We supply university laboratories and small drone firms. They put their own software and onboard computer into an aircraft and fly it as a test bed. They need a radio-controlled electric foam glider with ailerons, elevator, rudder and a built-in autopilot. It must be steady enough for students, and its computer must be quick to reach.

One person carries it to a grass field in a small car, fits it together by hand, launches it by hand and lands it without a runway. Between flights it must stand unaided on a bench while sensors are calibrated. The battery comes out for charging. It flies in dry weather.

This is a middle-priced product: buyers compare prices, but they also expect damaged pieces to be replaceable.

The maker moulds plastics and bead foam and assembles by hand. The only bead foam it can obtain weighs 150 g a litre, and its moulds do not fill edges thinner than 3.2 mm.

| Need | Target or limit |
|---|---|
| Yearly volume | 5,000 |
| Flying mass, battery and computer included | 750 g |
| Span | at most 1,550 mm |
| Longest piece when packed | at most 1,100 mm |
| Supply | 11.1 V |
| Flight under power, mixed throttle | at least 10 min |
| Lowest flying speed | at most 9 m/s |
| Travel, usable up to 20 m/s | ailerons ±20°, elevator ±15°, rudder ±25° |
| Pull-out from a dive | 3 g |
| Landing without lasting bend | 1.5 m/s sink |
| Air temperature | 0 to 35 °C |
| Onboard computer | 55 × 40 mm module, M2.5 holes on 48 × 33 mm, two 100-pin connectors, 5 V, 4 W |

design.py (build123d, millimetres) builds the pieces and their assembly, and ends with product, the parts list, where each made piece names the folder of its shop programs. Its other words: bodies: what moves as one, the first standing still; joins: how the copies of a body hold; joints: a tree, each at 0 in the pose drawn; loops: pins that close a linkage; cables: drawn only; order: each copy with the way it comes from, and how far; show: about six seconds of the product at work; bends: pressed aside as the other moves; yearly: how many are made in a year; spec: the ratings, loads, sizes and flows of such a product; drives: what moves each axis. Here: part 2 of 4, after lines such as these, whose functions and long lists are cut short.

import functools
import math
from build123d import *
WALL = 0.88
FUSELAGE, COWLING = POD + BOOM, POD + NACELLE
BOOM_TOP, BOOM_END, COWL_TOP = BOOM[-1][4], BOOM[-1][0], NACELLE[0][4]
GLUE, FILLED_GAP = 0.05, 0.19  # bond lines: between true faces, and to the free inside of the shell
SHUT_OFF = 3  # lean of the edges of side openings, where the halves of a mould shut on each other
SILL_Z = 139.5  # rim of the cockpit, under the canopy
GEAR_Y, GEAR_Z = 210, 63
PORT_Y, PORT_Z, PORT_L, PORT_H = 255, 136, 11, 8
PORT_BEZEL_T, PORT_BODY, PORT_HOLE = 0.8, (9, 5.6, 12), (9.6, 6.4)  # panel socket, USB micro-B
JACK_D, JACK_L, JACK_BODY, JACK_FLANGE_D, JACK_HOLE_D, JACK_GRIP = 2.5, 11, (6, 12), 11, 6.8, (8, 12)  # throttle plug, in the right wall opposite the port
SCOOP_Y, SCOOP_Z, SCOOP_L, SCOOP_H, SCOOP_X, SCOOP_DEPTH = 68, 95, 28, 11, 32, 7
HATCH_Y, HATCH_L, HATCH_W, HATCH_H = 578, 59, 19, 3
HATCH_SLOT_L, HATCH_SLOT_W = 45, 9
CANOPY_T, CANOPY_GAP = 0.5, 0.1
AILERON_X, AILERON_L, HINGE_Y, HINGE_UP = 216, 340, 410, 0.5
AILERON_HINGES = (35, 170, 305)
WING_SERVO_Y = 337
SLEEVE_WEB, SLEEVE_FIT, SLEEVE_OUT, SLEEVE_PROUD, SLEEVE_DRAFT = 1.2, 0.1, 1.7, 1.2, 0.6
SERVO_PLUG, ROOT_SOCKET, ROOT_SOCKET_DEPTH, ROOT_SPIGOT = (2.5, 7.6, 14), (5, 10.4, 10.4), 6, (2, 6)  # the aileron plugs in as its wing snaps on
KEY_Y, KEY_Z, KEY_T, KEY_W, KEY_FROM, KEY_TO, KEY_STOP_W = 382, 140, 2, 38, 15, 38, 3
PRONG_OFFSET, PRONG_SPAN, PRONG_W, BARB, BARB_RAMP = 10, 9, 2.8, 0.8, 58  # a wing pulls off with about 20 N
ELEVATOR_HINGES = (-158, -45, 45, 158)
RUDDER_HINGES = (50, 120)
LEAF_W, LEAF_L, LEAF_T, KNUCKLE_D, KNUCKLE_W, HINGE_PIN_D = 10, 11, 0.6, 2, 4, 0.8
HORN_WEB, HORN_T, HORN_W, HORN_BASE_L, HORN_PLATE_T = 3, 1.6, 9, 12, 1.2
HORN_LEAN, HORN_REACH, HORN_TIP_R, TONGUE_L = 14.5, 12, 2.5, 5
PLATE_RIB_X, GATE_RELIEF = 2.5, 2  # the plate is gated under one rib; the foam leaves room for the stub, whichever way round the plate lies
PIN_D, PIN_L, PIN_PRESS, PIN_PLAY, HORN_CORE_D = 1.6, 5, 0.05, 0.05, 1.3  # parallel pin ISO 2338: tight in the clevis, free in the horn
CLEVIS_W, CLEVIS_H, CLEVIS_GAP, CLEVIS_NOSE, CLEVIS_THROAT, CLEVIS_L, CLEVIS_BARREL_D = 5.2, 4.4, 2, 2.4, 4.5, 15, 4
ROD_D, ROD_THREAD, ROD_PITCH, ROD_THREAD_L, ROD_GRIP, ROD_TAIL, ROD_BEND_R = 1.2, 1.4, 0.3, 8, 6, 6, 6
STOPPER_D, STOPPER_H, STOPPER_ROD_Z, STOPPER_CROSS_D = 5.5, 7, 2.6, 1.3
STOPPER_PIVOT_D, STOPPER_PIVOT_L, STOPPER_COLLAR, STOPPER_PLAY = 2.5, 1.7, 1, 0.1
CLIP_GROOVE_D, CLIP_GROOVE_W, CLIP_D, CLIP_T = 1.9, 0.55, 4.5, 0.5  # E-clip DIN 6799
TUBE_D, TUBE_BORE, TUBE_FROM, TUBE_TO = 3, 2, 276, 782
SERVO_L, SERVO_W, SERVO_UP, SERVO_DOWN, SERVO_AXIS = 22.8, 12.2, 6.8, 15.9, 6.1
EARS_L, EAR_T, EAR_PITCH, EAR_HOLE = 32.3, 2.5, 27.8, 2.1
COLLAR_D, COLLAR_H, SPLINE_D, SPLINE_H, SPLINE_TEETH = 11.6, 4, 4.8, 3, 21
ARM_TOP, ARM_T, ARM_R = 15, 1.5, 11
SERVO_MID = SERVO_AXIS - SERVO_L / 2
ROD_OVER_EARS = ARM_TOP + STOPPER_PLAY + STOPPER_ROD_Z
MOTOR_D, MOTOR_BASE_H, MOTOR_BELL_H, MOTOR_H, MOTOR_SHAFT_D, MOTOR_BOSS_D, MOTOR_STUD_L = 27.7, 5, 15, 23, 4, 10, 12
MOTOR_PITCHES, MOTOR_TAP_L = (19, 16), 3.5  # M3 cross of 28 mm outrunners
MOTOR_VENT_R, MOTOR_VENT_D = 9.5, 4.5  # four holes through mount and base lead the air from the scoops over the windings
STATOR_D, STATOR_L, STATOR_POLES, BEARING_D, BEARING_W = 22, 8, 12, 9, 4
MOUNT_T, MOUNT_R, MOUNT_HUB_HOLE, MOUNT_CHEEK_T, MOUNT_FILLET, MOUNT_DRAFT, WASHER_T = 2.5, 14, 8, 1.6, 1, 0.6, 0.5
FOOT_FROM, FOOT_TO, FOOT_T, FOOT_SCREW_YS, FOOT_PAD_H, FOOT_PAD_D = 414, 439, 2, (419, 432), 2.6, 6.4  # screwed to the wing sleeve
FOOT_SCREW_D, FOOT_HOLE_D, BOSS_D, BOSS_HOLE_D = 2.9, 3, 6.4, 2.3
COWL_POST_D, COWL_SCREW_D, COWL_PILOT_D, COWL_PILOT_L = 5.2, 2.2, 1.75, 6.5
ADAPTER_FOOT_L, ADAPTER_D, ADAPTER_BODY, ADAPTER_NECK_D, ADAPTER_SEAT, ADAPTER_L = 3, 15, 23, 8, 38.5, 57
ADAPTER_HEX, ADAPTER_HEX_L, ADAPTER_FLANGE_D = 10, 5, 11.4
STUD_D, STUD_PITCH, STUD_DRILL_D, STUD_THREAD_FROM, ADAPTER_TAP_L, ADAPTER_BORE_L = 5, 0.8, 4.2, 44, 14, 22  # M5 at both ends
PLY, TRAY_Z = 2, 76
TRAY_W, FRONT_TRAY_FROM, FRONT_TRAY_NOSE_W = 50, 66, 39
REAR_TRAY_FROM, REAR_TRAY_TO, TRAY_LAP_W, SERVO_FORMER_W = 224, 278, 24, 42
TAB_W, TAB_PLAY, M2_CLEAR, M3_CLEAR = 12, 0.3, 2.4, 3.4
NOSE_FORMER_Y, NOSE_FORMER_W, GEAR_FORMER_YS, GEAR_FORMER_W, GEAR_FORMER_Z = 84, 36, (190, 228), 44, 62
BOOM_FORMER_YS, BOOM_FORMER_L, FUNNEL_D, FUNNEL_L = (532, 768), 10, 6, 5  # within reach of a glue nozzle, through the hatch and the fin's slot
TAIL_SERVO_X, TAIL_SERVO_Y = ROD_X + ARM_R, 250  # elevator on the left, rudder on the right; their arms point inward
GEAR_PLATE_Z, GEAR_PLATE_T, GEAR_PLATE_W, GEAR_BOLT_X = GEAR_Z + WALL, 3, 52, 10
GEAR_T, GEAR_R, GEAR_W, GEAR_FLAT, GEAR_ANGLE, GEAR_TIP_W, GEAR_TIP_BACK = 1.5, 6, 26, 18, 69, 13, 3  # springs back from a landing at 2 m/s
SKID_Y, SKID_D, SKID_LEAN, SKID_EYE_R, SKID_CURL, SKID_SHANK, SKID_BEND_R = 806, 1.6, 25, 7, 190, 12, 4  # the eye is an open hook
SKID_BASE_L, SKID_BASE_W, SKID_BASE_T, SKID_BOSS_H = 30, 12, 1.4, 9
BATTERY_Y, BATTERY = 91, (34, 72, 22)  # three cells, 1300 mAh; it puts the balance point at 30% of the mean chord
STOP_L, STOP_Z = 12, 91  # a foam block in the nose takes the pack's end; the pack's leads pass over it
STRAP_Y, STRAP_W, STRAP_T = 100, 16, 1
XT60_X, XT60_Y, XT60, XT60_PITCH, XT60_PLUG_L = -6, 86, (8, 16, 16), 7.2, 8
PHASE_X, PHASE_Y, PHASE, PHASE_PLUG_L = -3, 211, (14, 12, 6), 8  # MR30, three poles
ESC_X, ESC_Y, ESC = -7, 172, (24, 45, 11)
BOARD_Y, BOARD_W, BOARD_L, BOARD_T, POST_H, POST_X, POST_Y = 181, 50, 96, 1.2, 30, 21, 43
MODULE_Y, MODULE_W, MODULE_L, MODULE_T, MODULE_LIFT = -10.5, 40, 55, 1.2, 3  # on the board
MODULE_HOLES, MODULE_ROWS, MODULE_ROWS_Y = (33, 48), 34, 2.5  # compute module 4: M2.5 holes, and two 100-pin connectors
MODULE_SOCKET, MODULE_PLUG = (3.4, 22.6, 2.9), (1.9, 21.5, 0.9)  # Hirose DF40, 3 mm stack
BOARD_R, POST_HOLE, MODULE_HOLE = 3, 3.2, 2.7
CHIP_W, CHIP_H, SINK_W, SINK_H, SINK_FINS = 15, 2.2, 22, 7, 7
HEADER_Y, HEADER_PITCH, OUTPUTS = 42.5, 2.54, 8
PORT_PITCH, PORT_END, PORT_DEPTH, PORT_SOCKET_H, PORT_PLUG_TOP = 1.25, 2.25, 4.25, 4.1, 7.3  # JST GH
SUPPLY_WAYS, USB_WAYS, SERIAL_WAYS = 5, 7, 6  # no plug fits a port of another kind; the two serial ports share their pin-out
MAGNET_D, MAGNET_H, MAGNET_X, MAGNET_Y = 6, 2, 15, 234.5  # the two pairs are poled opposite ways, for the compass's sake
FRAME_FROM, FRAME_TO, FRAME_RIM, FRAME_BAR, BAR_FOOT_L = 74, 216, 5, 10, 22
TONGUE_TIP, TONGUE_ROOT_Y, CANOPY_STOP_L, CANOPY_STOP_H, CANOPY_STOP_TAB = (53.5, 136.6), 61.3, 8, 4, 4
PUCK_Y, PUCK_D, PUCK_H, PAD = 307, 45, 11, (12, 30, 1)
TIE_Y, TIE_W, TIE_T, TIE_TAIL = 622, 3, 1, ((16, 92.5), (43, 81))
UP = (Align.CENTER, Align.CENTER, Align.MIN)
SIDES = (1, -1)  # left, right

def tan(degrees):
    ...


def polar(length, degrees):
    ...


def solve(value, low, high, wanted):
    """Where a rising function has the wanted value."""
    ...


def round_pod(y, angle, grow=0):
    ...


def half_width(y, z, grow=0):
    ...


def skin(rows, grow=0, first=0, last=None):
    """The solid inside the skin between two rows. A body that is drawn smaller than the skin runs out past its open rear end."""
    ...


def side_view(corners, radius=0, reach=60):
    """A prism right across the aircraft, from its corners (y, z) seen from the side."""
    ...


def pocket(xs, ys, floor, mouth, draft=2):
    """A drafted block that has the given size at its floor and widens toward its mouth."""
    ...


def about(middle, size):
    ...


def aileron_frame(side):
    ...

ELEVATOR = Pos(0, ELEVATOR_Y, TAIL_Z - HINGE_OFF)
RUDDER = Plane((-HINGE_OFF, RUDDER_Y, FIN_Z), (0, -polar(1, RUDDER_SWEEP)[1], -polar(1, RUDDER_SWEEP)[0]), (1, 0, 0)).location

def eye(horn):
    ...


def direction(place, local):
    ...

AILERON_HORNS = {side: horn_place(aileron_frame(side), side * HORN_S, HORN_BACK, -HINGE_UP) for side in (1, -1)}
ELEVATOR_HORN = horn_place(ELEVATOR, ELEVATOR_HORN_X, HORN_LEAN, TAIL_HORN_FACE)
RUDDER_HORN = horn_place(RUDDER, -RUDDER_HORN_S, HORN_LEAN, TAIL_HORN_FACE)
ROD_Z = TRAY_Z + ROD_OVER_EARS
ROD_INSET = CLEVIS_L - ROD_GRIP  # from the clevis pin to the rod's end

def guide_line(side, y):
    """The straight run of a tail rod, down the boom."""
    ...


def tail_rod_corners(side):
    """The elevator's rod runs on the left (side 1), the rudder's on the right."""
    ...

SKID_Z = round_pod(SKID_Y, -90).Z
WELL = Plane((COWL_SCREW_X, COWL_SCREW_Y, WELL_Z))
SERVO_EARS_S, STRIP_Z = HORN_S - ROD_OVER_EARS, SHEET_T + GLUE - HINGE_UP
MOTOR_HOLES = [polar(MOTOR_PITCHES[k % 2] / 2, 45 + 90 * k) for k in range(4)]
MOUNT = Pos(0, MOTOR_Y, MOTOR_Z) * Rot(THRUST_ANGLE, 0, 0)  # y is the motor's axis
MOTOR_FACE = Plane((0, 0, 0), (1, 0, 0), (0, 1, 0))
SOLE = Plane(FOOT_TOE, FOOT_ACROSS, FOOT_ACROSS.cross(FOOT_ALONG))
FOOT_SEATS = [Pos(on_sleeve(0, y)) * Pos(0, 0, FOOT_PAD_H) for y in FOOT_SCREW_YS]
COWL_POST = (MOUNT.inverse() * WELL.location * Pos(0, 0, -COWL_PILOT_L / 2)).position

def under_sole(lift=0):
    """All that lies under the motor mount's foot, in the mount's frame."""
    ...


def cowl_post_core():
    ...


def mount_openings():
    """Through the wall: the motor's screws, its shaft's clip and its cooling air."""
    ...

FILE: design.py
def make_motor_mount(bored=True, pierced=True):
    """A wall for the motor, two cheeks and a foot, with a post for the cowl's screw."""
    toe, deep = (MOUNT.inverse() * SOLE.location).position, 2 * MOUNT_R
    flare, inside = deep * tan(MOUNT_DRAFT), MOUNT_R - MOUNT_CHEEK_T
    slope = ((flare - MOUNT_T, deep), (-MOUNT_T, 0), (-MOUNT_T - 2, 0), (toe.Y + 0.3, toe.Z + FOOT_T + 1), (toe.Y - 0.3, toe.Z - 3), (toe.Y - 5, toe.Z - 3), (toe.Y - 5, deep))
    post = Solid.make_cone(COWL_POST_D / 2 + 0.4, COWL_POST_D / 2, 30, Plane(COWL_POST - Vector(0, 0, 25)))
    hollow = pocket(about(0, 2 * (inside - flare)), (2 * toe.Y, -MOUNT_T - flare), -deep, 1, MOUNT_DRAFT).cut(under_sole(FOOT_T), post).solid()
    rims = [*hollow.faces().sort_by(Axis.Z)[-1].edges(), *hollow.faces().sort_by(Axis.Y)[0].edges()]
    with BuildPart() as mount:
        with BuildSketch(Plane.XZ):
            Circle(MOUNT_R)
            Polygon((-MOUNT_R, 0), (-MOUNT_R - flare, -deep), (MOUNT_R + flare, -deep), (MOUNT_R, 0), align=None)
        extrude(amount=1 - toe.Y)
        add(side_view(slope), mode=Mode.SUBTRACT)
        add(hollow.fillet(MOUNT_FILLET, [edge for edge in hollow.edges() if edge not in rims]), mode=Mode.SUBTRACT)
        add(post.cut(MOUNT.inverse() * WELL.location * Solid.make_cylinder(10, 10)))
        with Locations(*[MOUNT.inverse() * seat * Pos(0, 0, -FOOT_PAD_H) for seat in FOOT_SEATS]):
            Cone(FOOT_PAD_D / 2 + FOOT_PAD_H * tan(15), FOOT_PAD_D / 2, FOOT_PAD_H, align=UP)
        add([under_sole(), cowl_post_core()], mode=Mode.SUBTRACT)
        if pierced:
            add(mount_openings(), mode=Mode.SUBTRACT)
        if bored:
            with Locations(*[MOUNT.inverse() * seat for seat in FOOT_SEATS]):
                Cylinder(FOOT_HOLE_D / 2, 4 * FOOT_PAD_H, mode=Mode.SUBTRACT)
            add(MOUNT.inverse() * WELL.location * drilled(Plane((0, 0, 0), z_dir=(0, 0, -1)), COWL_PILOT_D, COWL_PILOT_L), mode=Mode.SUBTRACT)
    return mount.part


def make_propeller_adapter():
    """Screws onto the motor's stud and seats on its bell; a spanner takes it by the hexagon."""
    with BuildPart() as adapter:
        with BuildSketch(Plane.XZ):
            Polygon(*ADAPTER_OUTLINE, (0, ADAPTER_L), (0, 0), align=None)
        revolve(axis=Axis.Z)
        add([drilled(Plane.XY, STUD_DRILL_D, ADAPTER_BORE_L), Solid.make_cylinder(STUD_D / 2, ADAPTER_TAP_L)], mode=Mode.SUBTRACT)
        with BuildSketch(Plane.XY.offset(ADAPTER_SEAT)):
            Circle(ADAPTER_D / 2)
            RegularPolygon(ADAPTER_HEX / 2, 6, major_radius=False, mode=Mode.SUBTRACT)
        extrude(amount=-ADAPTER_HEX_L - 2, mode=Mode.SUBTRACT)
    return adapter.part


ADAPTER_OUTLINE = (
    (MOTOR_BOSS_D / 2, 0), (MOTOR_BOSS_D / 2, ADAPTER_FOOT_L), (ADAPTER_D / 2, ADAPTER_FOOT_L + 2.5), (ADAPTER_D / 2, ADAPTER_BODY), (ADAPTER_NECK_D / 2, ADAPTER_BODY + 3.5),
    (ADAPTER_NECK_D / 2, ADAPTER_SEAT - ADAPTER_HEX_L - 2), (ADAPTER_FLANGE_D / 2, ADAPTER_SEAT - ADAPTER_HEX_L), (ADAPTER_FLANGE_D / 2, ADAPTER_SEAT),
    (STUD_D / 2, ADAPTER_SEAT), (STUD_D / 2, ADAPTER_L - 0.6), (STUD_D / 2 - 0.6, ADAPTER_L),
)


def drilled(plane, d, depth):
    """A drilled hole along the plane's normal, with the drill's point."""
    return Solid.make_cylinder(d / 2, depth, plane).fuse(Solid.make_cone(d / 2, 0, d / 2 / tan(59), plane.offset(depth)))


def rounded_block(width, length, radius, z0, z1, draft):
    """A block with round corners that has its size at z0 and narrows toward z1."""
    rims = []
    for z, less in ((z0, 0), (z1, abs(z1 - z0) * tan(draft))):
        face = Face.make_rect(width - 2 * less, length - 2 * less, Plane.XY.offset(z))
        rims.append(face.fillet_2d(radius - less, face.vertices()).outer_wire())
    return Solid.make_loft(rims, ruled=True)


def make_hatch_frame():
    """Sunk into the top of the boom; its rim is at z = 0."""
    rim, floor = 1.5, 1.4
    with BuildPart() as frame:
        add(rounded_block(HATCH_W, HATCH_L, 2, 0, -HATCH_H, 1))
        add(rounded_block(HATCH_W - 2 * rim, HATCH_L - 2 * rim, 1, 0, floor - HATCH_H, 3), mode=Mode.SUBTRACT)
        with Locations((0, 2, 0)):
            add(rounded_block(HATCH_SLOT_W + 2.6, HATCH_SLOT_L + 2.6, 1.8, floor - HATCH_H, -1, 3))
            add(rounded_block(HATCH_SLOT_W, HATCH_SLOT_L, 0.8, 0, -HATCH_H, 1), mode=Mode.SUBTRACT)
    return frame.part


def scoop_duct(wall=1.2):
    duct = Pos(-3, 0, 0) * rounded_block(SCOOP_L + 6 - 2 * wall, SCOOP_H - 2 * wall, wall, -SCOOP_DEPTH, -wall, SHUT_OFF)
    return duct.fillet(wall / 2, duct.edges().group_by(Axis.Z)[-1])


def make_air_scoop():
    """A hood that is open toward -x (the nose) and toward the inside of the pod; its roof is at z = 0."""
    with BuildPart() as scoop:
        add(rounded_block(SCOOP_L, SCOOP_H, 2, -SCOOP_DEPTH, 0, 1))
        add(scoop_duct(), mode=Mode.SUBTRACT)
    return scoop.part


def make_root_key():
    """Glued into the wing root."""
    edge, catch = PRONG_SPAN / 2, -SLEEVE_WEB / 2
    crest = catch - BARB / tan(BARB_RAMP)
    prong = [(KEY_FROM, edge), (catch, edge), (crest, edge + BARB), (crest - 0.8, edge + BARB), (catch - 5.5, edge - 0.8), (catch - 5.5, edge - PRONG_W), (KEY_FROM, edge - PRONG_W)]
    with BuildPart() as key:
        with BuildSketch():
            with Locations(((KEY_FROM + KEY_TO) / 2, 0)):
                RectangleRounded(KEY_TO - KEY_FROM, KEY_W, 2)
                with GridLocations(1, KEY_W / 2, 1, 2):
                    RectangleRounded(13, 9, 3, mode=Mode.SUBTRACT)
            with Locations((KEY_FROM, 0)):
                Rectangle(KEY_FROM - SLEEVE_WEB / 2, KEY_STOP_W, align=(Align.MAX, Align.CENTER))
            with Locations((0, PRONG_OFFSET)):
                Polygon(*prong, align=None)
                Polygon(*[(x, -y) for x, y in reversed(prong)], align=None)
        extrude(amount=KEY_T)
    return key.part


# ================================================================ linkages
def make_horn(bored=True):
    """Stands on z = 0; its tongue passes through the foam into the horn plate."""
    def rim(x):
        less = abs(x) * tan(1)
        return Wire.make_polygon([(x, way * (HORN_BASE_L / 2 - less), z) for way, z in ((-1, less), (1, less), (1, HORN_PLATE_T - less), (-1, HORN_PLATE_T - less))])

    base = Solid.make_loft([rim(x) for x in (-HORN_W / 2, 0, HORN_W / 2)], ruled=True)
    front, back = polar(HORN_TIP_R, 218), polar(HORN_TIP_R, 60)
    with BuildPart() as horn:
        with BuildSketch(Plane.YZ):
            Polygon((1 - HORN_BASE_L / 2, 1), (HORN_BASE_L / 2 - 1, 1), (back[0] - HORN_LEAN, back[1] + HORN_REACH), (front[0] - HORN_LEAN, front[1] + HORN_REACH), align=None)
            with Locations((0, 0.5)):
                Rectangle(TONGUE_L, HORN_WEB + HORN_PLATE_T + 0.8, align=(Align.CENTER, Align.MAX))
            with Locations((-HORN_LEAN, HORN_REACH)):
                Circle(HORN_TIP_R)
                Circle((PIN_D + PIN_PLAY if bored else HORN_CORE_D) / 2, mode=Mode.SUBTRACT)
        extrude(amount=HORN_T / 2, both=True)
        add(base)
    return horn.part


def make_horn_plate():
    with BuildPart() as plate:
        with BuildSketch():
            RectangleRounded(HORN_W, HORN_W, 1)
            Rectangle(HORN_T + 2 * GLUE, TONGUE_L + 2 * GLUE, mode=Mode.SUBTRACT)
        extrude(amount=HORN_PLATE_T)
        with Locations((0, 0, HORN_PLATE_T)), GridLocations(2 * PLATE_RIB_X, 1, 2, 1):
            Box(1, HORN_W - 2, 0.5, align=UP)
    return plate.part


CLEVIS_SHOULDER = -CLEVIS_THROAT - 1.5


def make_clevis(bored=True):
    """The pin lies along x at the origin; the rod is screwed in from -z."""
    with BuildPart() as clevis:
        add(rounded_block(CLEVIS_W, CLEVIS_H, 0.8, CLEVIS_SHOULDER, CLEVIS_NOSE, 0.7))
        with Locations((0, 0, -CLEVIS_L)):
            Cone(CLEVIS_BARREL_D / 2 - 0.15, CLEVIS_BARREL_D / 2, CLEVIS_L + CLEVIS_SHOULDER, align=UP)
        add(pocket(about(0, CLEVIS_GAP), about(0, 8), -CLEVIS_THROAT, CLEVIS_NOSE + 1, 0.6), mode=Mode.SUBTRACT)
        end = Plane.XY.offset(-CLEVIS_L)
        add(Solid.make_cone(0.53, 0.45, ROD_GRIP + 1.8, end), mode=Mode.SUBTRACT)  # cored, for the drill to follow
        if bored:
            add([drilled(end, ROD_THREAD - ROD_PITCH, ROD_GRIP + 2), Solid.make_cylinder(ROD_THREAD / 2, ROD_GRIP + 1, end)], mode=Mode.SUBTRACT)
            with Locations(Rot(0, 90, 0)):
                Cylinder((PIN_D - PIN_PRESS) / 2, 10, mode=Mode.SUBTRACT)
    return clevis.part


STOPPER_TAP, STOPPER_DRILL = STOPPER_H - STOPPER_ROD_Z + 0.3, STOPPER_H - STOPPER_ROD_Z + 1.2
STOPPER_CROSS_Z = STOPPER_ROD_Z + (STOPPER_CROSS_D - ROD_D) / 2
STOPPER_END = -STOPPER_PIVOT_L - CLIP_GROOVE_W - STOPPER_COLLAR


def make_rod_stopper():
    """Swivels in the servo arm; a set screw clamps the rod in its cross hole, which sets the surface's neutral."""
    r, pivot, groove, collar = STOPPER_D / 2, STOPPER_PIVOT_D / 2, CLIP_GROOVE_D / 2, STOPPER_END + STOPPER_COLLAR
    top = Plane((0, 0, STOPPER_H), z_dir=(0, 0, -1))
    with BuildPart() as stopper:
        with BuildSketch(Plane.XZ):
            Polygon((0, STOPPER_END), (pivot - 0.3, STOPPER_END), (pivot, STOPPER_END + 0.3), (pivot, collar), (groove, collar), (groove, -STOPPER_PIVOT_L), (pivot, -STOPPER_PIVOT_L), (pivot, 0), (r - 0.2, 0), (r, 0.2), (r, STOPPER_H), (0, STOPPER_H), align=None)
        revolve(axis=Axis.Z)
        add([drilled(top, 2.5, STOPPER_DRILL), Solid.make_cylinder(1.5, STOPPER_TAP, top)], mode=Mode.SUBTRACT)
        with Locations(Pos(0, 0, STOPPER_CROSS_Z) * Rot(0, 90, 0)):
            Cylinder(STOPPER_CROSS_D / 2, 2 * STOPPER_D, mode=Mode.SUBTRACT)
    return stopper.part


def pushrod(corners):
    """Wire with a rolled thread at its rear end."""
    with BuildPart() as rod:
        with BuildLine() as path:
            FilletPolyline(*corners, radius=ROD_BEND_R) if len(corners) > 2 else Line(*corners)
        with BuildSketch(Plane(corners[0], z_dir=corners[1] - corners[0])):
            Circle(ROD_D / 2)
        sweep(path=path.line)
        add(Solid.make_cylinder(ROD_THREAD / 2, ROD_THREAD_L, Plane(corners[-1], z_dir=corners[-2] - corners[-1])))
    return rod.part


def wing_servo_place(side):
    return aileron_frame(side) * Plane((side * SERVO_EARS_S, WING_SERVO_Y - HINGE_Y, SERVO_W / 2 - HINGE_UP), (0, -1, 0), (side, 0, 0)).location


def tail_servo_place(side):
    return Plane((side * TAIL_SERVO_X, TAIL_SERVO_Y, TRAY_Z), (0, -1, 0), (0, 0, 1)).location


class Linkage:
    """Where the parts between one servo and its control surface lie."""

    def __init__(self, name, hinge, horn, servo, side, travel, straight):
        self.name, self.hinge, self.horn, self.servo, self.travel = name, hinge, horn, servo, travel
        self.arm = servo * Rot(0, 0, 90 - 90 * side)
        self.shaft, self.axis, self.eye = direction(servo, (0, 0, 1)), direction(hinge, (1, 0, 0)), eye(horn)
        self.clamp = (self.arm * Pos(0, ARM_R, ROD_OVER_EARS)).position
        self.aft = (self.eye - self.clamp).normalized() if straight else Vector(0, 1, 0)
        self.stopper = Plane(self.clamp - self.shaft * STOPPER_ROD_Z, self.aft, self.shaft).location
        self.clevis = Plane(self.eye, self.axis, self.aft if straight else direction(horn, (0, 1, 0))).location
        self.plate = horn * Pos(0, 0, -HORN_WEB) * Rot(0, 180, 0)
        self.pin_way = self.axis * math.copysign(1, self.axis.dot(self.eye - hinge.position))
        self.gearing = abs(self.axis.cross(self.eye - hinge.position).dot(self.aft) / self.shaft.cross(self.clamp - servo.position).dot(self.aft))


LINKAGES = (
    Linkage("left aileron", aileron_frame(1), AILERON_HORNS[1], wing_servo_place(1), 1, 20, True),
    Linkage("right aileron", aileron_frame(-1), AILERON_HORNS[-1], wing_servo_place(-1), -1, 20, True),
    Linkage("elevator", ELEVATOR, ELEVATOR_HORN, tail_servo_place(1), -1, 15, False),
    Linkage("rudder", RUDDER, RUDDER_HORN, tail_servo_place(-1), 1, 25, False),
)
AILERON_ROD_CORNERS = [Vector(0, 0, -(LINKAGES[0].eye - LINKAGES[0].clamp).length - ROD_TAIL), Vector(0, 0, -ROD_INSET)]


def make_aileron_rod():
    return pushrod(AILERON_ROD_CORNERS)


def make_elevator_rod():
    return pushrod(tail_rod_corners(1))


def make_rudder_rod():
    return pushrod(tail_rod_corners(-1))


TUBE_L = round((guide_line(1, TUBE_TO) - guide_line(1, TUBE_FROM)).length)


def make_guide_tube():
    with BuildPart() as tube:
        with BuildSketch():
            Circle(TUBE_D / 2)
            Circle(TUBE_BORE / 2, mode=Mode.SUBTRACT)
        extrude(amount=TUBE_L)
    return tube.part


def tube_way(side):
    return (guide_line(side, TUBE_TO) - guide_line(side, TUBE_FROM)).normalized()


# ================================================================ formers and trays inside the shell
def arcs(points):
    return [Edge.make_three_point_arc(*points[k : k + 3]) for k in range(0, len(points) - 2, 2)]


def former_point(y, angle, relief=0):
    """The edge of a former at y, just inside the shell."""
    point = round_pod(y + PLY / 3, angle, -WALL - FILLED_GAP - relief)
    return Vector(point.X, point.Z)


def belly_outline(y, half, top):
    """A former that stands in the belly on its two bilges, clear of the seam along the keel."""
    corner = solve(lambda angle: former_point(y, angle).X, -90, 0, half)
    left = [former_point(y, corner + (-90 - corner) * k / 5, relief) for k, relief in enumerate((0, 0, 0, 0.3, 0.5, 0.5))]
    points = left + [Vector(-p.X, p.Y) for p in left[-2::-1]]
    shoulders = [points[-1], Vector(points[-1].X, top), Vector(points[0].X, top), points[0]]
    return Face(Wire([*arcs(points), *(Edge.make_line(a, b) for a, b in zip(shoulders, shoulders[1:]))]))


def make_nose_former():
    outline = belly_outline(NOSE_FORMER_Y, NOSE_FORMER_W / 2, TRAY_Z - PLY)
    with BuildPart() as former:
        with BuildSketch():
            add(outline)
            with Locations((0, TRAY_Z - PLY / 2)):
                Rectangle(TAB_W, PLY)
        extrude(amount=PLY)
    return former.part


def make_gear_former():
    """Stands on a tab of the gear plate and carries the trays; no landing load passes through it."""
    with BuildPart() as former:
        with BuildSketch():
            with Locations((0, GEAR_FORMER_Z)):
                Rectangle(GEAR_FORMER_W, TRAY_Z - PLY - GEAR_FORMER_Z, align=(Align.CENTER, Align.MIN))
            with Locations((0, TRAY_Z - PLY / 2)):
                Rectangle(TAB_W, PLY)
            with Locations((0, GEAR_PLATE_Z + GEAR_PLATE_T / 2)):
                Rectangle(2 * TAB_W + TAB_PLAY, GEAR_PLATE_T + TAB_PLAY, mode=Mode.SUBTRACT)
        extrude(amount=PLY)
    return former.part


def tube_spots(y):
    return [(p.X, p.Z) for p in (guide_line(side, y + PLY / 2) for side in (1, -1))]


def make_servo_former():
    outline = belly_outline(REAR_TRAY_TO, SERVO_FORMER_W / 2, ROD_Z + 4)
    with BuildPart() as former:
        with BuildSketch():
            add(outline)
            with Locations((0, TRAY_Z - PLY / 2)):
                Rectangle(TAB_W + TAB_PLAY, PLY + TAB_PLAY, mode=Mode.SUBTRACT)
            with Locations(*tube_spots(REAR_TRAY_TO)):
                Circle((TUBE_D + TAB_PLAY) / 2, mode=Mode.SUBTRACT)
            with Locations((0, TRAY_Z + 8)):
                SlotOverall(26, 9, mode=Mode.SUBTRACT)
            with Locations((0, TRAY_Z - 10)):
                SlotOverall(26, 9, mode=Mode.SUBTRACT)
        extrude(amount=PLY)
    return former.part


def boom_former(y, hole_z, hole_d):
    """A foam plug that wedges in the tapering boom and yields to its wall; two funnels catch the guide tubes as they come from the tail."""
    def rim(at, inset):
        points = [Vector(p.X, at, p.Z) for p in (round_pod(y, 15 * k, -WALL - GLUE - inset) for k in range(24))]
        return Wire(arcs(points + points[:1]))

    hole, draft = TUBE_D / 2 + GLUE, BOOM_FORMER_L * tan(1.5)
    with BuildPart() as former:
        add(Solid.make_loft([rim(y, 0), rim(y + BOOM_FORMER_L, draft)], ruled=True))
        for side in SIDES:
            spot = guide_line(side, y + FUNNEL_L / 2)
            with Locations(Plane((spot.X, y, spot.Z), z_dir=(0, 1, 0))):
                Cone(hole, hole + 0.1, BOOM_FORMER_L - FUNNEL_L, align=UP, mode=Mode.SUBTRACT)
                with Locations((0, 0, BOOM_FORMER_L - FUNNEL_L)):
                    Cone(hole + 0.1, FUNNEL_D / 2, FUNNEL_L, align=UP, mode=Mode.SUBTRACT)
        with Locations(Plane((0, y, hole_z), z_dir=(0, 1, 0))):
            Cone(hole_d / 2, hole_d / 2 + draft, BOOM_FORMER_L, align=UP, mode=Mode.SUBTRACT)
    return former.part


def make_front_boom_former():
    return boom_former(BOOM_FORMER_YS[0], 73, 13)


def make_rear_boom_former():
    return boom_former(BOOM_FORMER_YS[1], 84, 6)


def make_gear_plate():
    """Lies on the roof of the gear's channel, where the gear's screws locate it, and spreads a landing into both sides of the shell."""
    front, back = GEAR_FORMER_YS
    with BuildPart() as plate:
        with BuildSketch():
            with Locations((0, (front + PLY + back) / 2)):
                Rectangle(GEAR_PLATE_W, back - front - PLY)
                Rectangle(2 * TAB_W, back - front + PLY)
            with Locations((GEAR_BOLT_X, GEAR_Y), (-GEAR_BOLT_X, GEAR_Y)):
                Circle(M3_CLEAR / 2, mode=Mode.SUBTRACT)
        extrude(amount=GEAR_PLATE_T)
    return plate.part


ESC_FRONT, ESC_BACK = about(ESC_Y, ESC[1])
POSTS = [(x, BOARD_Y + y) for y in (-POST_Y, POST_Y) for x in (POST_X, -POST_X)]

def make_battery_tray():
    nose, wide, flare, end = FRONT_TRAY_NOSE_W / 2, TRAY_W / 2, POSTS[0][1] - 5, GEAR_FORMER_YS[1] + PLY
    left = [(nose - 6.5, FRONT_TRAY_FROM), (nose, FRONT_TRAY_FROM + 16), (nose, flare - 12), (wide, flare), (wide, end)]
    with BuildPart() as tray:
        with BuildSketch() as outline:
            Polygon(*left, *[(-x, y) for x, y in reversed(left)], align=None)
            fillet(outline.vertices(), 2)
            with Locations(*[(0, y + PLY / 2) for y in (NOSE_FORMER_Y, GEAR_FORMER_YS[0])]):
                Rectangle(TAB_W + TAB_PLAY, PLY + TAB_PLAY, mode=Mode.SUBTRACT)
            with Locations(*POSTS):
                Circle(M3_CLEAR / 2, mode=Mode.SUBTRACT)
            with Locations(*[(side * (BATTERY[0] / 2 + 3), STRAP_Y) for side in SIDES]):
                Rectangle(6, STRAP_W + 1, mode=Mode.SUBTRACT)  # the strap can't slide
            with Locations((0, STRAP_Y + 10)):
                RectangleRounded(22, 38, 6, mode=Mode.SUBTRACT)
            with Locations((0, ESC_FRONT - 8.5)):
                RectangleRounded(28, 15, 5, mode=Mode.SUBTRACT)
            with Locations((ESC_X, ESC_Y)):
                RectangleRounded(20, 26, 6, mode=Mode.SUBTRACT)  # cools the speed controller from below
            with Locations((0, end)):
                Rectangle(TRAY_LAP_W + TAB_PLAY, 2 * (end - REAR_TRAY_FROM) + TAB_PLAY, mode=Mode.SUBTRACT)  # both trays rest on the same former
        extrude(amount=PLY)
    return tray.part


BATTERY_FRONT = BATTERY_Y - BATTERY[1] / 2


def make_battery_stop():
    front = BATTERY_FRONT - STOP_L
    with BuildPart() as stop:
        add(skin(FUSELAGE, -WALL - GLUE, 3, 8))
        add(side_view(((front, 60), (front, STOP_Z - 0.4), (BATTERY_FRONT, STOP_Z), (BATTERY_FRONT, 60))), mode=Mode.INTERSECT)
    return stop.part


EAR_SPOTS = [(side * TAIL_SERVO_X, TAIL_SERVO_Y - SERVO_MID + way * EAR_PITCH / 2) for side in (1, -1) for way in (-1, 1)]
LEAD_SLOT_Y = GEAR_FORMER_YS[1] + PLY + 4.5


def make_servo_tray():
    with BuildPart() as tray:
        with BuildSketch():
            with Locations((0, REAR_TRAY_TO)):
                Rectangle(TRAY_W, REAR_TRAY_TO - GEAR_FORMER_YS[1] - PLY - TAB_PLAY, align=(Align.CENTER, Align.MAX))
                Rectangle(TRAY_LAP_W, REAR_TRAY_TO - REAR_TRAY_FROM, align=(Align.CENTER, Align.MAX))
                Rectangle(TAB_W, 2 * PLY)
            with Locations((0, GEAR_FORMER_YS[1] + PLY / 2)):
                Rectangle(TAB_W + TAB_PLAY, PLY + TAB_PLAY, mode=Mode.SUBTRACT)
            with Locations((0, TAIL_SERVO_Y - SERVO_MID)), GridLocations(2 * TAIL_SERVO_X, 1, 2, 1):
                Rectangle(SERVO_W + 0.5, SERVO_L + 0.5, mode=Mode.SUBTRACT)  # 9 g servo
            with Locations((0, LEAD_SLOT_Y)), GridLocations(2 * TAIL_SERVO_X + 2, 1, 2, 1):
                RectangleRounded(9, 4.5, 1, mode=Mode.SUBTRACT)  # passes a servo's plug
            with Locations(*EAR_SPOTS):
                Circle(1.1, mode=Mode.SUBTRACT)
        extrude(amount=PLY)
    return tray.part


MAGNETS = [(side * MAGNET_X, MAGNET_Y) for side in SIDES]
CANOPY_STOP_Y = MAGNET_Y + FRAME_BAR / 2 + 0.1


def pod_plan(ys, z, grow):
    """The pod's outline at height z, between two stations."""
    left = [Vector(half_width(y, z, grow), y) for y in ys]
    right = [Vector(-p.X, p.Y) for p in left]
    return Face(Wire([*arcs(left), Edge.make_line(left[-1], right[-1]), *arcs(right[::-1]), Edge.make_line(right[0], left[0])]))


def make_canopy_frame():
    ys = [FRAME_FROM + (FRAME_TO - FRAME_FROM) * (k / 10) ** 1.5 for k in range(11)]
    outline = pod_plan(ys, SILL_Z + PLY, CANOPY_GAP - GLUE)
    ends = FRAME_FROM + 1.8 * FRAME_BAR, FRAME_TO - 0.8 * FRAME_BAR
    window = pod_plan([ends[0] + (ends[1] - ends[0]) * k / 4 for k in range(5)], SILL_Z + PLY, -FRAME_RIM)
    with BuildPart() as frame:
        with BuildSketch():
            add(outline)
            add(window, mode=Mode.SUBTRACT)
            with Locations((0, FRAME_TO - FRAME_BAR / 2)):  # a loop reaches back over the catch bar
                RectangleRounded(2 * MAGNET_X + FRAME_BAR + 1, CANOPY_STOP_Y + CANOPY_STOP_L + 1 - FRAME_TO + FRAME_BAR / 2, 4, align=(Align.CENTER, Align.MIN))
            with Locations((0, FRAME_TO)):
                RectangleRounded(2 * MAGNET_X - FRAME_BAR - 1, CANOPY_STOP_Y - 1 - FRAME_TO, 3, align=(Align.CENTER, Align.MIN), mode=Mode.SUBTRACT)
            with Locations(*MAGNETS):
                Circle((MAGNET_D + TAB_PLAY) / 2, mode=Mode.SUBTRACT)
            with Locations((0, CANOPY_STOP_Y + CANOPY_STOP_L / 2)):
                Rectangle(PLY + TAB_PLAY, CANOPY_STOP_TAB + TAB_PLAY, mode=Mode.SUBTRACT)
            with Locations((0, FRAME_FROM + 9)):
                Rectangle(PLY + TAB_PLAY, 8 + TAB_PLAY, mode=Mode.SUBTRACT)
        extrude(amount=PLY)
    return frame.part


def make_canopy_tongue():
    """Seen from the side; its pointed finger hooks under the nose deck."""
    y, z = FRAME_FROM, SILL_Z
    with BuildPart() as tongue:
        with BuildSketch():
            Polygon(TONGUE_TIP, (TONGUE_TIP[0] + 0.5, TONGUE_TIP[1] - 1), (TONGUE_ROOT_Y, z - 6), (y + 14, z - 6), (y + 17, z), (y + 13, z), (y + 13, z + PLY), (y + 5, z + PLY), (y + 5, z), (TONGUE_ROOT_Y, z), align=None)
        extrude(amount=PLY)
    return tongue.part


def make_canopy_stop():
    """Seen from the side; butts the catch bar as the canopy slides home."""
    with BuildPart() as stop:
        with BuildSketch(), Locations((CANOPY_STOP_Y + CANOPY_STOP_L / 2, SILL_Z)):
            Rectangle(CANOPY_STOP_L, CANOPY_STOP_H, align=(Align.CENTER, Align.MAX))
            Rectangle(CANOPY_STOP_TAB, PLY, align=(Align.CENTER, Align.MIN))
        extrude(amount=PLY)
    return stop.part


def make_catch_bar():
    """Spans the cockpit behind the flight board, which passes between its feet; they are glued to both walls."""
    outline = pod_plan([MAGNET_Y + k * BAR_FOOT_L / 2 for k in (-1, 0, 1)], SILL_Z, -WALL - FILLED_GAP)
    with BuildPart() as bar:
        with BuildSketch():
            add(outline)
            with Locations((0, MAGNET_Y)), GridLocations(1, FRAME_BAR + BAR_FOOT_L, 1, 2):
                RectangleRounded(BOARD_W + 1, BAR_FOOT_L, 2, mode=Mode.SUBTRACT)
            with Locations(*MAGNETS):
                Circle((MAGNET_D + TAB_PLAY) / 2, mode=Mode.SUBTRACT)
        extrude(amount=PLY)
    return bar.part


# ================================================================ undercarriage
GEAR_LEG_L = (GEAR_Z - GEAR_T - GEAR_R + polar(GEAR_R, GEAR_ANGLE)[0]) / polar(1, GEAR_ANGLE)[1]


def gear_leg():
    """One leg in the flat, from the end of its bend."""
    tip = [(GEAR_LEG_L, GEAR_TIP_BACK + way * GEAR_TIP_W / 2) for way in (-1, 1)]
    leg = Face(Wire.make_polygon([(0, -GEAR_W / 2), *tip, (0, GEAR_W / 2)]))
    return leg.fillet_2d(5, leg.vertices().group_by(Axis.X)[-1])


def make_landing_gear():
    """A bow with two legs; its top is at z = 0."""
    centre, (run, drop) = Vector(GEAR_FLAT, 0, -GEAR_T - GEAR_R), polar(1, GEAR_ANGLE)
    normal = Vector(drop, 0, run)
    section = Face.make_rect(GEAR_W, GEAR_T, Plane((GEAR_FLAT, 0, -GEAR_T / 2), (0, 1, 0), (1, 0, 0)))
    with BuildPart() as gear:
        extrude(section, amount=-GEAR_FLAT)
        revolve(section, Axis(centre, (0, 1, 0)), GEAR_ANGLE)
        extrude(Plane(centre + normal * GEAR_R, (run, 0, -drop), normal) * gear_leg(), amount=GEAR_T, dir=normal)
        with Locations((GEAR_BOLT_X, 0)):
            Hole(M3_CLEAR / 2)
        mirror(about=Plane.YZ)
    return gear.part


SKID_TILT = math.degrees(math.atan2(round_pod(SKID_Y + 10, -90).Z - round_pod(SKID_Y - 10, -90).Z, 20))
SKID = Pos(0, SKID_Y, SKID_Z - 2 * GLUE) * Rot(SKID_TILT, 0, 0)


def skid_leg_length():
    """So that the eye stands on the ground."""
    (cos0, sin0), (cos1, sin1) = polar(1, SKID_TILT), polar(1, SKID_TILT + SKID_LEAN)
    knee = SKID.position.Z - SKID_SHANK * cos0 - SKID_BEND_R * (sin1 - sin0)
    return (knee + SKID_EYE_R * sin1 - SKID_EYE_R - SKID_D / 2) / cos1


SKID_LEG_L = skid_leg_length()


def make_tail_skid():
    """Seen from the side, x aft; its shank runs down from the origin."""
    with BuildPart() as skid:
        with BuildLine() as path:
            shank = Line((0, 0), (0, -SKID_SHANK))
            knee = JernArc(shank @ 1, shank % 1, SKID_BEND_R, SKID_LEAN)
            leg = PolarLine(knee @ 1, SKID_LEG_L, direction=knee % 1)
            JernArc(leg @ 1, leg % 1, SKID_EYE_R, SKID_CURL)
        with BuildSketch(Plane.XZ):
            Circle(SKID_D / 2)
        sweep(path=path.line)
    return skid.part


def boom_end():
    return skin(FUSELAGE, GLUE, len(FUSELAGE) - 4)


def make_skid_bracket():
    """A saddle under the boom, whose keel is at z = 0.."""
    with BuildPart() as bracket:
        add(rounded_block(SKID_BASE_W, SKID_BASE_L, 3, 2, -SKID_BASE_T, 2))
        with Locations((0, 0, -SKID_BOSS_H)):
            Cone(2.2, 2.5, SKID_BOSS_H - 1, align=UP)
        add(SKID.inverse() * boom_end(), mode=Mode.SUBTRACT)
        with Locations((0, 0, -SKID_BOSS_H)):
            Cone(SKID_D / 2 + 0.15, SKID_D / 2 + 0.03, SKID_BOSS_H + 1, align=UP, mode=Mode.SUBTRACT)
    return bracket.part


# ================================================================ flight board
MODULE_SPOTS = [(a * MODULE_HOLES[0] / 2, MODULE_Y + b * MODULE_HOLES[1] / 2) for b in (-1, 1) for a in (1, -1)]
BOARD_Z = TRAY_Z + POST_H
BOARD_TOP = Pos(0, BOARD_Y, BOARD_Z + BOARD_T)


def make_flight_board():
    with BuildPart() as board:
        with BuildSketch():
            RectangleRounded(BOARD_W, BOARD_L, BOARD_R)
            with GridLocations(2 * POST_X, 2 * POST_Y, 2, 2):
                Circle(POST_HOLE / 2, mode=Mode.SUBTRACT)
            with Locations(*MODULE_SPOTS):
                Circle(MODULE_HOLE / 2, mode=Mode.SUBTRACT)
        extrude(amount=BOARD_T)
    return board.part


# ================================================================ bought units
def make_motor_base():
    with BuildPart() as base:
        Cone(MOTOR_D / 2 - 1.3, MOTOR_D / 2, MOTOR_BASE_H, align=UP)
        with Locations((0, 0, MOTOR_TAP_L)):
            Cylinder(STATOR_D / 2 + 1, MOTOR_BASE_H, align=UP, mode=Mode.SUBTRACT)
        Cylinder(BEARING_D / 2 + 1, MOTOR_H - 5, align=UP)
        with PolarLocations(MOTOR_VENT_R, 4):
            Cylinder(MOTOR_VENT_D / 2, MOTOR_BASE_H, align=UP, mode=Mode.SUBTRACT)
        with Locations(*MOTOR_HOLES):
            Cylinder(1.5, MOTOR_TAP_L, align=UP, mode=Mode.SUBTRACT)
        Hole(BEARING_D / 2 - 0.8)
        with Locations(*[(0, 0, z) for z in BEARING_ZS]):
            Cylinder(BEARING_D / 2, BEARING_W, align=UP, mode=Mode.SUBTRACT)
    return base.part


BEARING_ZS = (0, MOTOR_H - 5 - BEARING_W)


def make_motor_stator():
    with BuildPart() as stator:
        with Locations((0, 0, MOTOR_BASE_H + 6)):
            Cylinder(STATOR_D / 2, STATOR_L)
            Cylinder(STATOR_D / 2 - 1.5, STATOR_L + 4)  # the coils stand out at both ends
            with PolarLocations(STATOR_D / 2 - 2, STATOR_POLES):
                Box(5, 0.9, 2 * STATOR_L, mode=Mode.SUBTRACT)
        Hole(BEARING_D / 2 + 1)
    return stator.part


def make_motor_bearing():
    with BuildPart() as bearing:
        Cylinder(BEARING_D / 2, BEARING_W, align=UP)
        Hole(MOTOR_SHAFT_D / 2 + 0.02)
    return bearing.part


def make_motor_bell():
    r, rim, shoulder, shaft = MOTOR_D / 2, MOTOR_BASE_H + 1, MOTOR_BASE_H + 1 + MOTOR_BELL_H, MOTOR_SHAFT_D / 2
    magnets, boss, stud, end = STATOR_D / 2 + 0.3, MOTOR_BOSS_D / 2, STUD_D / 2, MOTOR_H + MOTOR_STUD_L
    with BuildPart() as bell:
        with BuildSketch(Plane.XZ):
            Polygon((0, -1.2), (shaft, -1.2), (shaft, -0.7), (3, -0.7), (3, -0.1), (shaft, -0.1), (shaft, MOTOR_H - 4.9), (5, MOTOR_H - 4.9), (magnets, shoulder - 3), (magnets, rim), (r, rim), (r, shoulder - 3.5), (8, shoulder), (boss, shoulder), (boss, MOTOR_H), (stud, MOTOR_H), (stud, end - 0.5), (stud - 0.5, end), (0, end), align=None)
        revolve(axis=Axis.Z)
        with Locations((0, 0, shoulder)), PolarLocations(8.2, 4, 45):
            Cylinder(2.9, 8, mode=Mode.SUBTRACT)  # cooling
    return bell.part


def make_servo_case():
    with BuildPart() as case:
        with BuildSketch(Plane.XY.offset(-SERVO_DOWN)), Locations((SERVO_MID, 0)):
            RectangleRounded(SERVO_L, SERVO_W, 0.6)
        extrude(amount=SERVO_UP + SERVO_DOWN)
        with BuildSketch(), Locations((SERVO_MID, 0)):
            RectangleRounded(EARS_L, SERVO_W, 1)
            with GridLocations(EAR_PITCH, 1, 2, 1):
                Circle(EAR_HOLE / 2, mode=Mode.SUBTRACT)
        extrude(amount=EAR_T)
        with BuildSketch(Plane.XY.offset(SERVO_UP)):
            Circle(COLLAR_D / 2)
            with Locations((-COLLAR_D / 2 - 0.8, 0)):
                Circle(2.8)
        extrude(amount=COLLAR_H)
        with Locations((0, 0, SERVO_UP + COLLAR_H)):
            Hole(SPLINE_D / 2 + 0.05, 4)
    return case.part


def make_servo_output():
    top = SERVO_UP + COLLAR_H + SPLINE_H
    with BuildPart() as output:
        with Locations((0, 0, top - SPLINE_H - 4)):
            Cylinder(SPLINE_D / 2, SPLINE_H + 4, align=UP)
        with Locations((0, 0, top)), PolarLocations(SPLINE_D / 2, SPLINE_TEETH):
            Box(0.5, 0.3, 2 * SPLINE_H - 1, mode=Mode.SUBTRACT)
    return output.part


def make_servo_arm():
    low = SERVO_UP + COLLAR_H + 0.5
    with BuildPart() as arm:
        with Locations((0, 0, low)):
            Cylinder(SPLINE_D / 2 + 1.2, ARM_TOP - low, align=UP)
            Cylinder(SPLINE_D / 2, SPLINE_H - 0.5, align=UP, mode=Mode.SUBTRACT)
        with BuildSketch(Plane.XY.offset(ARM_TOP)):
            SlotCenterPoint((0, (ARM_R + 2) / 2), (0, ARM_R), 5)
            Circle(SPLINE_D / 2 + 0.5, mode=Mode.SUBTRACT)
            with Locations((0, ARM_R)):
                Circle((STOPPER_PIVOT_D + PIN_PLAY) / 2, mode=Mode.SUBTRACT)
            with Locations((0, ARM_R - 4)):
                Circle(0.5, mode=Mode.SUBTRACT)
        extrude(amount=-ARM_T)
        with Locations((0, 0, ARM_TOP)):
            Cylinder(1.8, 1, align=UP)  # its screw
        with Locations((0, 0, ARM_TOP + 1)):
            Box(2.4, 0.5, 1, mode=Mode.SUBTRACT)
    return arm.part


def hinge_leaf(way, knuckles, width):
    with BuildPart() as leaf:
        with BuildSketch():
            with Locations((0, way * (LEAF_L + KNUCKLE_D / 2 + 0.2) / 2)):
                Rectangle(LEAF_W, LEAF_L - KNUCKLE_D / 2 - 0.2)
                with GridLocations(5, 4, 2, 2):
                    Circle(0.9, mode=Mode.SUBTRACT)  # keys the glue
            with Locations(*[(x, way * KNUCKLE_D / 2) for x in knuckles]):
                Rectangle(width, KNUCKLE_D / 2)
        extrude(amount=LEAF_T / 2, both=True)
        with Locations(*[Pos(x, 0, 0) * Rot(0, 90, 0) for x in knuckles]):
            Cylinder(KNUCKLE_D / 2, width)
        with Locations(Rot(0, 90, 0)):
            Cylinder(HINGE_PIN_D / 2, LEAF_W) if way < 0 else Cylinder(HINGE_PIN_D / 2 + 0.03, LEAF_W, mode=Mode.SUBTRACT)
    return leaf.part


def make_hinge_fixed_leaf():
    width = (LEAF_W - KNUCKLE_W) / 2 - 0.1
    return hinge_leaf(-1, about(0, LEAF_W - width), width)


def make_hinge_moving_leaf():
    return hinge_leaf(1, (0,), KNUCKLE_W)


def sleeve(outside, bore, length):
    with BuildPart() as tube:
        Cylinder(outside / 2, length, align=UP)
        if bore:
            Hole(bore / 2)
    return tube.part


def pack(size, radius):
    """A wrapped unit that lies on z = 0."""
    with BuildPart() as unit:
        Box(*size, align=UP)
        if radius:
            fillet(unit.edges().filter_by(Axis.Y), radius)
    return unit.part


def make_battery_strap():
    width, height = BATTERY[0], BATTERY[2] + PLY
    with BuildPart() as strap:
        with BuildSketch(Plane.XZ):
            RectangleRounded(width + 2 * STRAP_T, height + 2 * STRAP_T, STRAP_T)
            with Locations((0, height / 2 + 1.5 * STRAP_T)):
                Rectangle(width - 6, STRAP_T)  # the hook-and-loop lap
            Rectangle(width, height, mode=Mode.SUBTRACT)
        extrude(amount=STRAP_W / 2, both=True)
    return strap.part


def make_battery_socket():
    with BuildPart() as socket:
        Box(*XT60, align=UP)
        chamfer(socket.edges().filter_by(Axis.Z).group_by(Axis.Y)[0], 2)
        with Locations((0, 0.8, XT60[2])):
            Box(XT60[0] - 2, XT60[1] - 4, 14, mode=Mode.SUBTRACT)
    return socket.part


def make_battery_plug():
    with BuildPart() as plug:
        Box(XT60[0], XT60[1], XT60_PLUG_L, align=UP)
        chamfer(plug.edges().filter_by(Axis.Z).group_by(Axis.Y)[0], 2)
        with Locations((0, 0.8, -7)):
            Box(XT60[0] - 1.98, XT60[1] - 3.98, 7, align=UP)
    return plug.part


def make_phase_socket():
    with BuildPart() as socket:
        add(pack(PHASE, 1))
        with Locations((0, PHASE[1] / 2, PHASE[2] / 2)):
            Box(PHASE[0] - 2, 12, PHASE[2] - 2, mode=Mode.SUBTRACT)
    return socket.part


def make_phase_plug():
    """In the socket's place."""
    with BuildPart() as plug:
        with Locations((0, (PHASE[1] + PHASE_PLUG_L) / 2, 0)):
            add(pack((PHASE[0], PHASE_PLUG_L, PHASE[2]), 1))
        with Locations((0, PHASE[1] / 2, PHASE[2] / 2)):
            Box(PHASE[0] - 1.98, 6, PHASE[2] - 1.98, align=(Align.CENTER, Align.MAX, Align.CENTER))
    return plug.part


def make_satellite_puck():
    r = PUCK_D / 2
    with BuildPart() as puck:
        with BuildSketch(Plane.XZ) as section:
            with BuildLine():
                Polyline((0, PUCK_H), (0, 0), (r - 1.5, 0), (r, 1.5), (r, 3.3), (r - 0.4, 3.5), (r, 3.7), (r, PUCK_H - 1.8))
                TangentArc((0, PUCK_H), (r, PUCK_H - 1.8), tangent=(1, 0))
            make_face()
            fillet(section.vertices().group_by(Axis.X)[-1].sort_by(Axis.Y)[-1], 4)
        revolve(axis=Axis.Z)
        add(Solid.make_cone(3.3, 1.7, 13, Plane((0, r - 2, 4), z_dir=(0, 1, 0))))  # strain relief
        with Locations((0, 0, PUCK_H - 0.6)), GridLocations(PUCK_D - 15, 1, 2, 1):
            Box(1.2, 6, 1.6, mode=Mode.SUBTRACT)  # lamp windows
        with Locations((0, 0, PUCK_H / 2 + 1.5)), GridLocations(PUCK_D, 1, 2, 1):
            Box(2.4, 1.4, PUCK_H - 3, mode=Mode.SUBTRACT)  # slits in the rim
    return puck.part


def make_compute_module():
    with BuildPart() as module:
        with BuildSketch(Plane.XY.offset(MODULE_LIFT)):
            RectangleRounded(MODULE_W, MODULE_L, 3)
            with GridLocations(*MODULE_HOLES, 2, 2):
                Circle(MODULE_HOLE / 2, mode=Mode.SUBTRACT)
        extrude(amount=MODULE_T)
        with Locations((0, MODULE_ROWS_Y, MODULE_LIFT - MODULE_PLUG[2])), GridLocations(MODULE_ROWS, 1, 2, 1):
            Box(*MODULE_PLUG, align=UP)
        with Locations((0, 0, MODULE_LIFT + MODULE_T)):
            Box(CHIP_W, CHIP_W, CHIP_H, align=UP)
            with Locations((0, 19), (0, -19)):
                Box(14, 10, 1, align=UP)
    return module.part


def make_module_socket():
    with BuildPart() as socket:
        Box(*MODULE_SOCKET, align=UP)
        with Locations((0, 0, MODULE_LIFT - MODULE_PLUG[2] - 0.1)):
            Box(MODULE_PLUG[0] - 0.02, MODULE_PLUG[1] - 0.02, MODULE_LIFT, align=UP, mode=Mode.SUBTRACT)
    return socket.part


def make_heat_sink():
    with BuildPart() as sink:
        Box(SINK_W, SINK_W, 1.2, align=UP)
        with GridLocations((SINK_W - 1) / (SINK_FINS - 1), 1, SINK_FINS, 1):
            Box(1, SINK_W, SINK_H, align=UP)
    return sink.part


def make_servo_header():
    with BuildPart() as header:
        Box(OUTPUTS * HEADER_PITCH, 3 * HEADER_PITCH, 2.5, align=UP)
        with GridLocations(HEADER_PITCH, HEADER_PITCH, OUTPUTS, 3):
            Cylinder(0.32, 8.5, align=UP)
    return header.part


def make_servo_plug():
    with BuildPart() as plug:
        Box(*SERVO_PLUG, align=UP)
        chamfer(plug.edges().filter_by(Axis.Z).group_by(Axis.X)[0], 0.5)  # keys it
        with GridLocations(1, HEADER_PITCH, 1, 3):
            Cylinder(0.31, 6.5, align=UP, mode=Mode.SUBTRACT)
    return plug.part


def make_root_socket():
    """A shrouded three-pin socket with a funnelled mouth; it stands on the sleeve's web, at z = 0, and its spigot enters the web."""
    floor, mouth = ROOT_SOCKET[2] - ROOT_SOCKET_DEPTH, ROOT_SOCKET[2]
    with BuildPart() as socket:
        Box(*ROOT_SOCKET, align=UP)
        Box(*ROOT_SPIGOT, SLEEVE_WEB - 0.2)
        with BuildSketch(Plane.XY.offset(floor)) as cavity:
            Rectangle(SERVO_PLUG[0] + 0.2, SERVO_PLUG[1] + 0.2)
            chamfer(cavity.vertices().group_by(Axis.X)[0], 0.5)
        extrude(amount=ROOT_SOCKET_DEPTH, mode=Mode.SUBTRACT)
        add(pocket(about(0, SERVO_PLUG[0] + 0.2), about(0, SERVO_PLUG[1] + 0.2), mouth - 1.4, mouth, 30), mode=Mode.SUBTRACT)
        with Locations((0, 0, floor)), GridLocations(1, HEADER_PITCH, 1, 3):
            Cylinder(0.32, ROOT_SOCKET_DEPTH - 2, align=UP)
    return socket.part


def make_service_socket():
    """Its bezel lies on the shell, at z = 0."""
    with BuildPart() as socket:
        with BuildSketch():
            RectangleRounded(PORT_L, PORT_H, 1.5)
        extrude(amount=PORT_BEZEL_T)
        with BuildSketch():
            RectangleRounded(*PORT_BODY[:2], 1.5)
        extrude(amount=-PORT_BODY[2])
        with BuildSketch(Plane.XY.offset(PORT_BEZEL_T)) as mouth:
            Rectangle(6.9, 1.85)  # USB micro-B
            chamfer(mouth.vertices().group_by(Axis.Y)[0], 0.75)
        extrude(amount=-3.5, mode=Mode.SUBTRACT)
    return socket.part


def make_throttle_socket():
    """A panel jack; its flange lies on the shell, at z = 0."""
    across, deep = JACK_BODY
    with BuildPart() as socket:
        Cylinder(JACK_FLANGE_D / 2, PORT_BEZEL_T, align=UP)
        with Locations((0, 0, -deep)):
            Cylinder(across / 2, deep, align=UP)
        with Locations((0, 0, PORT_BEZEL_T - JACK_L - 0.3)):
            Cylinder(JACK_D / 2, JACK_L + 1, align=UP, mode=Mode.SUBTRACT)
    return socket.part


def make_throttle_plug():
    """In the socket's place."""
    with BuildPart() as plug:
        with Locations((0, 0, PORT_BEZEL_T)):
            Cylinder(JACK_GRIP[0] / 2, JACK_GRIP[1], align=UP)
        with Locations((0, 0, PORT_BEZEL_T - JACK_L)):
            Cylinder(JACK_D / 2 - 0.01, JACK_L, align=UP)
    return plug.part


def port_width(ways):
    return (ways - 1) * PORT_PITCH + 2 * PORT_END


def make_port_socket(ways=SERIAL_WAYS):
    with BuildPart() as socket:
        Box(port_width(ways), PORT_DEPTH, PORT_SOCKET_H, align=UP)
        with Locations((0, 0, 1.5)):
            Box(port_width(ways) - 2, PORT_DEPTH - 1.4, PORT_SOCKET_H, align=UP, mode=Mode.SUBTRACT)
            with Locations((0, -2, 0)):
                Box(4, 2, PORT_SOCKET_H, align=UP, mode=Mode.SUBTRACT)  # keyway for the latch
    return socket.part


def make_port_plug(ways=SERIAL_WAYS):
    with BuildPart() as plug:
        with Locations((0, 0, 1.5)):
            Box(port_width(ways) - 1.98, PORT_DEPTH - 1.38, PORT_PLUG_TOP - 1.5, align=UP)
            with Locations((0, -1.6, 0)):
                Box(3.8, 1, PORT_PLUG_TOP - 1.5, align=UP)
    return plug.part


def make_card_socket():
    with BuildPart() as socket:
        Box(12, 11.4, 1.4, align=UP)
        with Locations((0, -1, 0.3)):
            Box(10.98, 11.4, 0.8, align=UP, mode=Mode.SUBTRACT)
    return socket.part


def make_status_lamp():
    with BuildPart() as lamp:
        Cylinder(1.9, 1, align=UP)
        Cylinder(1.5, 5.2, align=UP)
        fillet(lamp.edges().group_by(Axis.Z)[-1], 1.4)
        with Locations((1.25, 0, -4), (-1.25, 0, -4)):
            Box(0.5, 0.5, 4, align=UP)
    return lamp.part


def make_cable_tie():
    rings = [[(p.X, p.Z) for p in (round_pod(TIE_Y - TIE_W / 2, 15 * k, grow) for k in range(24))] for grow in (TIE_T, 0.01)]
    head = -half_width(TIE_Y, BOOM_TOP - 5) - 0.5
    with BuildPart() as tie:
        with BuildSketch(Plane.XZ):
            for ring, mode in zip(rings, (Mode.ADD, Mode.SUBTRACT)):
                add(Face(Wire([Edge.make_spline([Vector(p) for p in ring], periodic=True)])), mode=mode)
            with BuildLine():  # the free end droops over the boom's left side
                under = Spline((head, BOOM_TOP + 0.3), (0, BOOM_TOP + 2 * TIE_T), *TIE_TAIL)
                over = Spline(*[under @ (k / 3) + (under % (k / 3)).rotate(Axis.Z, 90) * TIE_T for k in range(4)])
                Line(under @ 0, over @ 0)
                Line(under @ 1, over @ 1)
            make_face()
        extrude(amount=TIE_W / 2, both=True)
        with Locations((head - 2, 0, BOOM_TOP - 1.5)):
            Box(4, TIE_W + 3, 7)
    return tie.part


# ================================================================ standard parts
PAN_HEADS = {2: (4, 1.6), 2.5: (5, 2.1), 3: (5.6, 2.4)}
NUTS = {2: (4, 1.6), 2.5: (5, 2), 3: (5.5, 2.4), 5: (8, 4.7)}


def pan_screw(d, length):
    across, high = PAN_HEADS[d]
    with BuildPart() as screw:
        with BuildSketch(Plane.XZ):
            Polygon((0, -length), (0.38 * d, -length), (d / 2, 0.12 * d - length), (d / 2, 0), (across / 2, 0), (across / 2, 0.45 * high), (0.43 * across, 0.8 * high), (0.29 * across, high), (0, high), align=None)
        revolve(axis=Axis.Z)
        with Locations((0, 0, high)), PolarLocations(0, 2, angular_range=180):
            Box(0.5 * across, 0.12 * across, 1.2 * high, mode=Mode.SUBTRACT)
    return screw.part


TAPPING_HEADS = {2.2: (4.2, 1.8), 2.9: (5.5, 2.4)}


def tapping_screw(d, length):
    across, high = TAPPING_HEADS[d]
    with BuildPart() as screw:
        with BuildSketch(Plane.XZ):
            Polygon((0, -length), (0.1 * d, -length), (d / 2, 0.8 * d - length), (d / 2, 0), (across / 2, 0), (across / 2, 0.58 * high), (0.33 * across, high), (0, high), align=None)
        revolve(axis=Axis.Z)
        with Locations((0, 0, high)), PolarLocations(0, 2, angular_range=180):
            Box(0.5 * across, 0.12 * across, 1.2 * high, mode=Mode.SUBTRACT)
    return screw.part


def hexagon(flats, bore, height):
    with BuildPart() as nut:
        with BuildSketch():
            RegularPolygon(flats / 2, 6, major_radius=False)
            Circle(bore / 2, mode=Mode.SUBTRACT)
        extrude(amount=height)
    return nut.part


def hex_nut(d):
    return hexagon(NUTS[d][0], d, NUTS[d][1])


def make_lock_nut():
    with BuildPart() as nut:
        add(hex_nut(STUD_D))
        with Locations((0, 0, NUTS[STUD_D][1])):
            Cone(3.75, 3.2, 1.5, align=UP)
        Hole(STUD_D / 2)
    return nut.part


def make_clevis_pin():
    with BuildPart() as pin:
        Cylinder(PIN_D / 2, PIN_L, align=UP)
        chamfer(pin.edges().filter_by(GeomType.CIRCLE), PIN_D / 10)
    return pin.part


def make_e_clip():
    with BuildPart() as clip:
        with BuildSketch():
            Circle(CLIP_D / 2)
            Circle(CLIP_GROOVE_D / 2, mode=Mode.SUBTRACT)
            Rectangle(CLIP_D, 0.87 * CLIP_GROOVE_D, align=(Align.MIN, Align.CENTER), mode=Mode.SUBTRACT)
        extrude(amount=CLIP_T)
    return clip.part


def set_screw(length):
    with BuildPart() as screw:
        with Locations((0, 0, -length)):
            Cylinder(1.5, length, align=UP)
        chamfer(screw.edges().group_by(Axis.Z)[0], 0.35)
        with BuildSketch():
            RegularPolygon(0.75, 6, major_radius=False)
        extrude(amount=-0.39 * length, mode=Mode.SUBTRACT)
    return screw.part


# ================================================================ places
HALF_TURN = Rot(0, 0, 180)
FLIPPED = Rot(180, 0, 0)
MOTOR = MOUNT * MOTOR_FACE.location
MOTOR_SEATS = [MOTOR * Pos(x, y, -MOUNT_T - y * tan(MOUNT_DRAFT)) * FLIPPED for x, y in MOTOR_HOLES]
ADAPTER = MOTOR * Pos(0, 0, MOTOR_H)
HINGES = {
    "left aileron": [aileron_frame(1) * Pos(s, 0, 0) for s in AILERON_HINGES],
    "right aileron": [aileron_frame(-1) * Pos(-s, 0, 0) for s in AILERON_HINGES],
    "elevator": [ELEVATOR * Pos(s, 0, 0) for s in ELEVATOR_HINGES],
    "rudder": [RUDDER * Pos(-s, 0, 0) for s in RUDDER_HINGES],
}
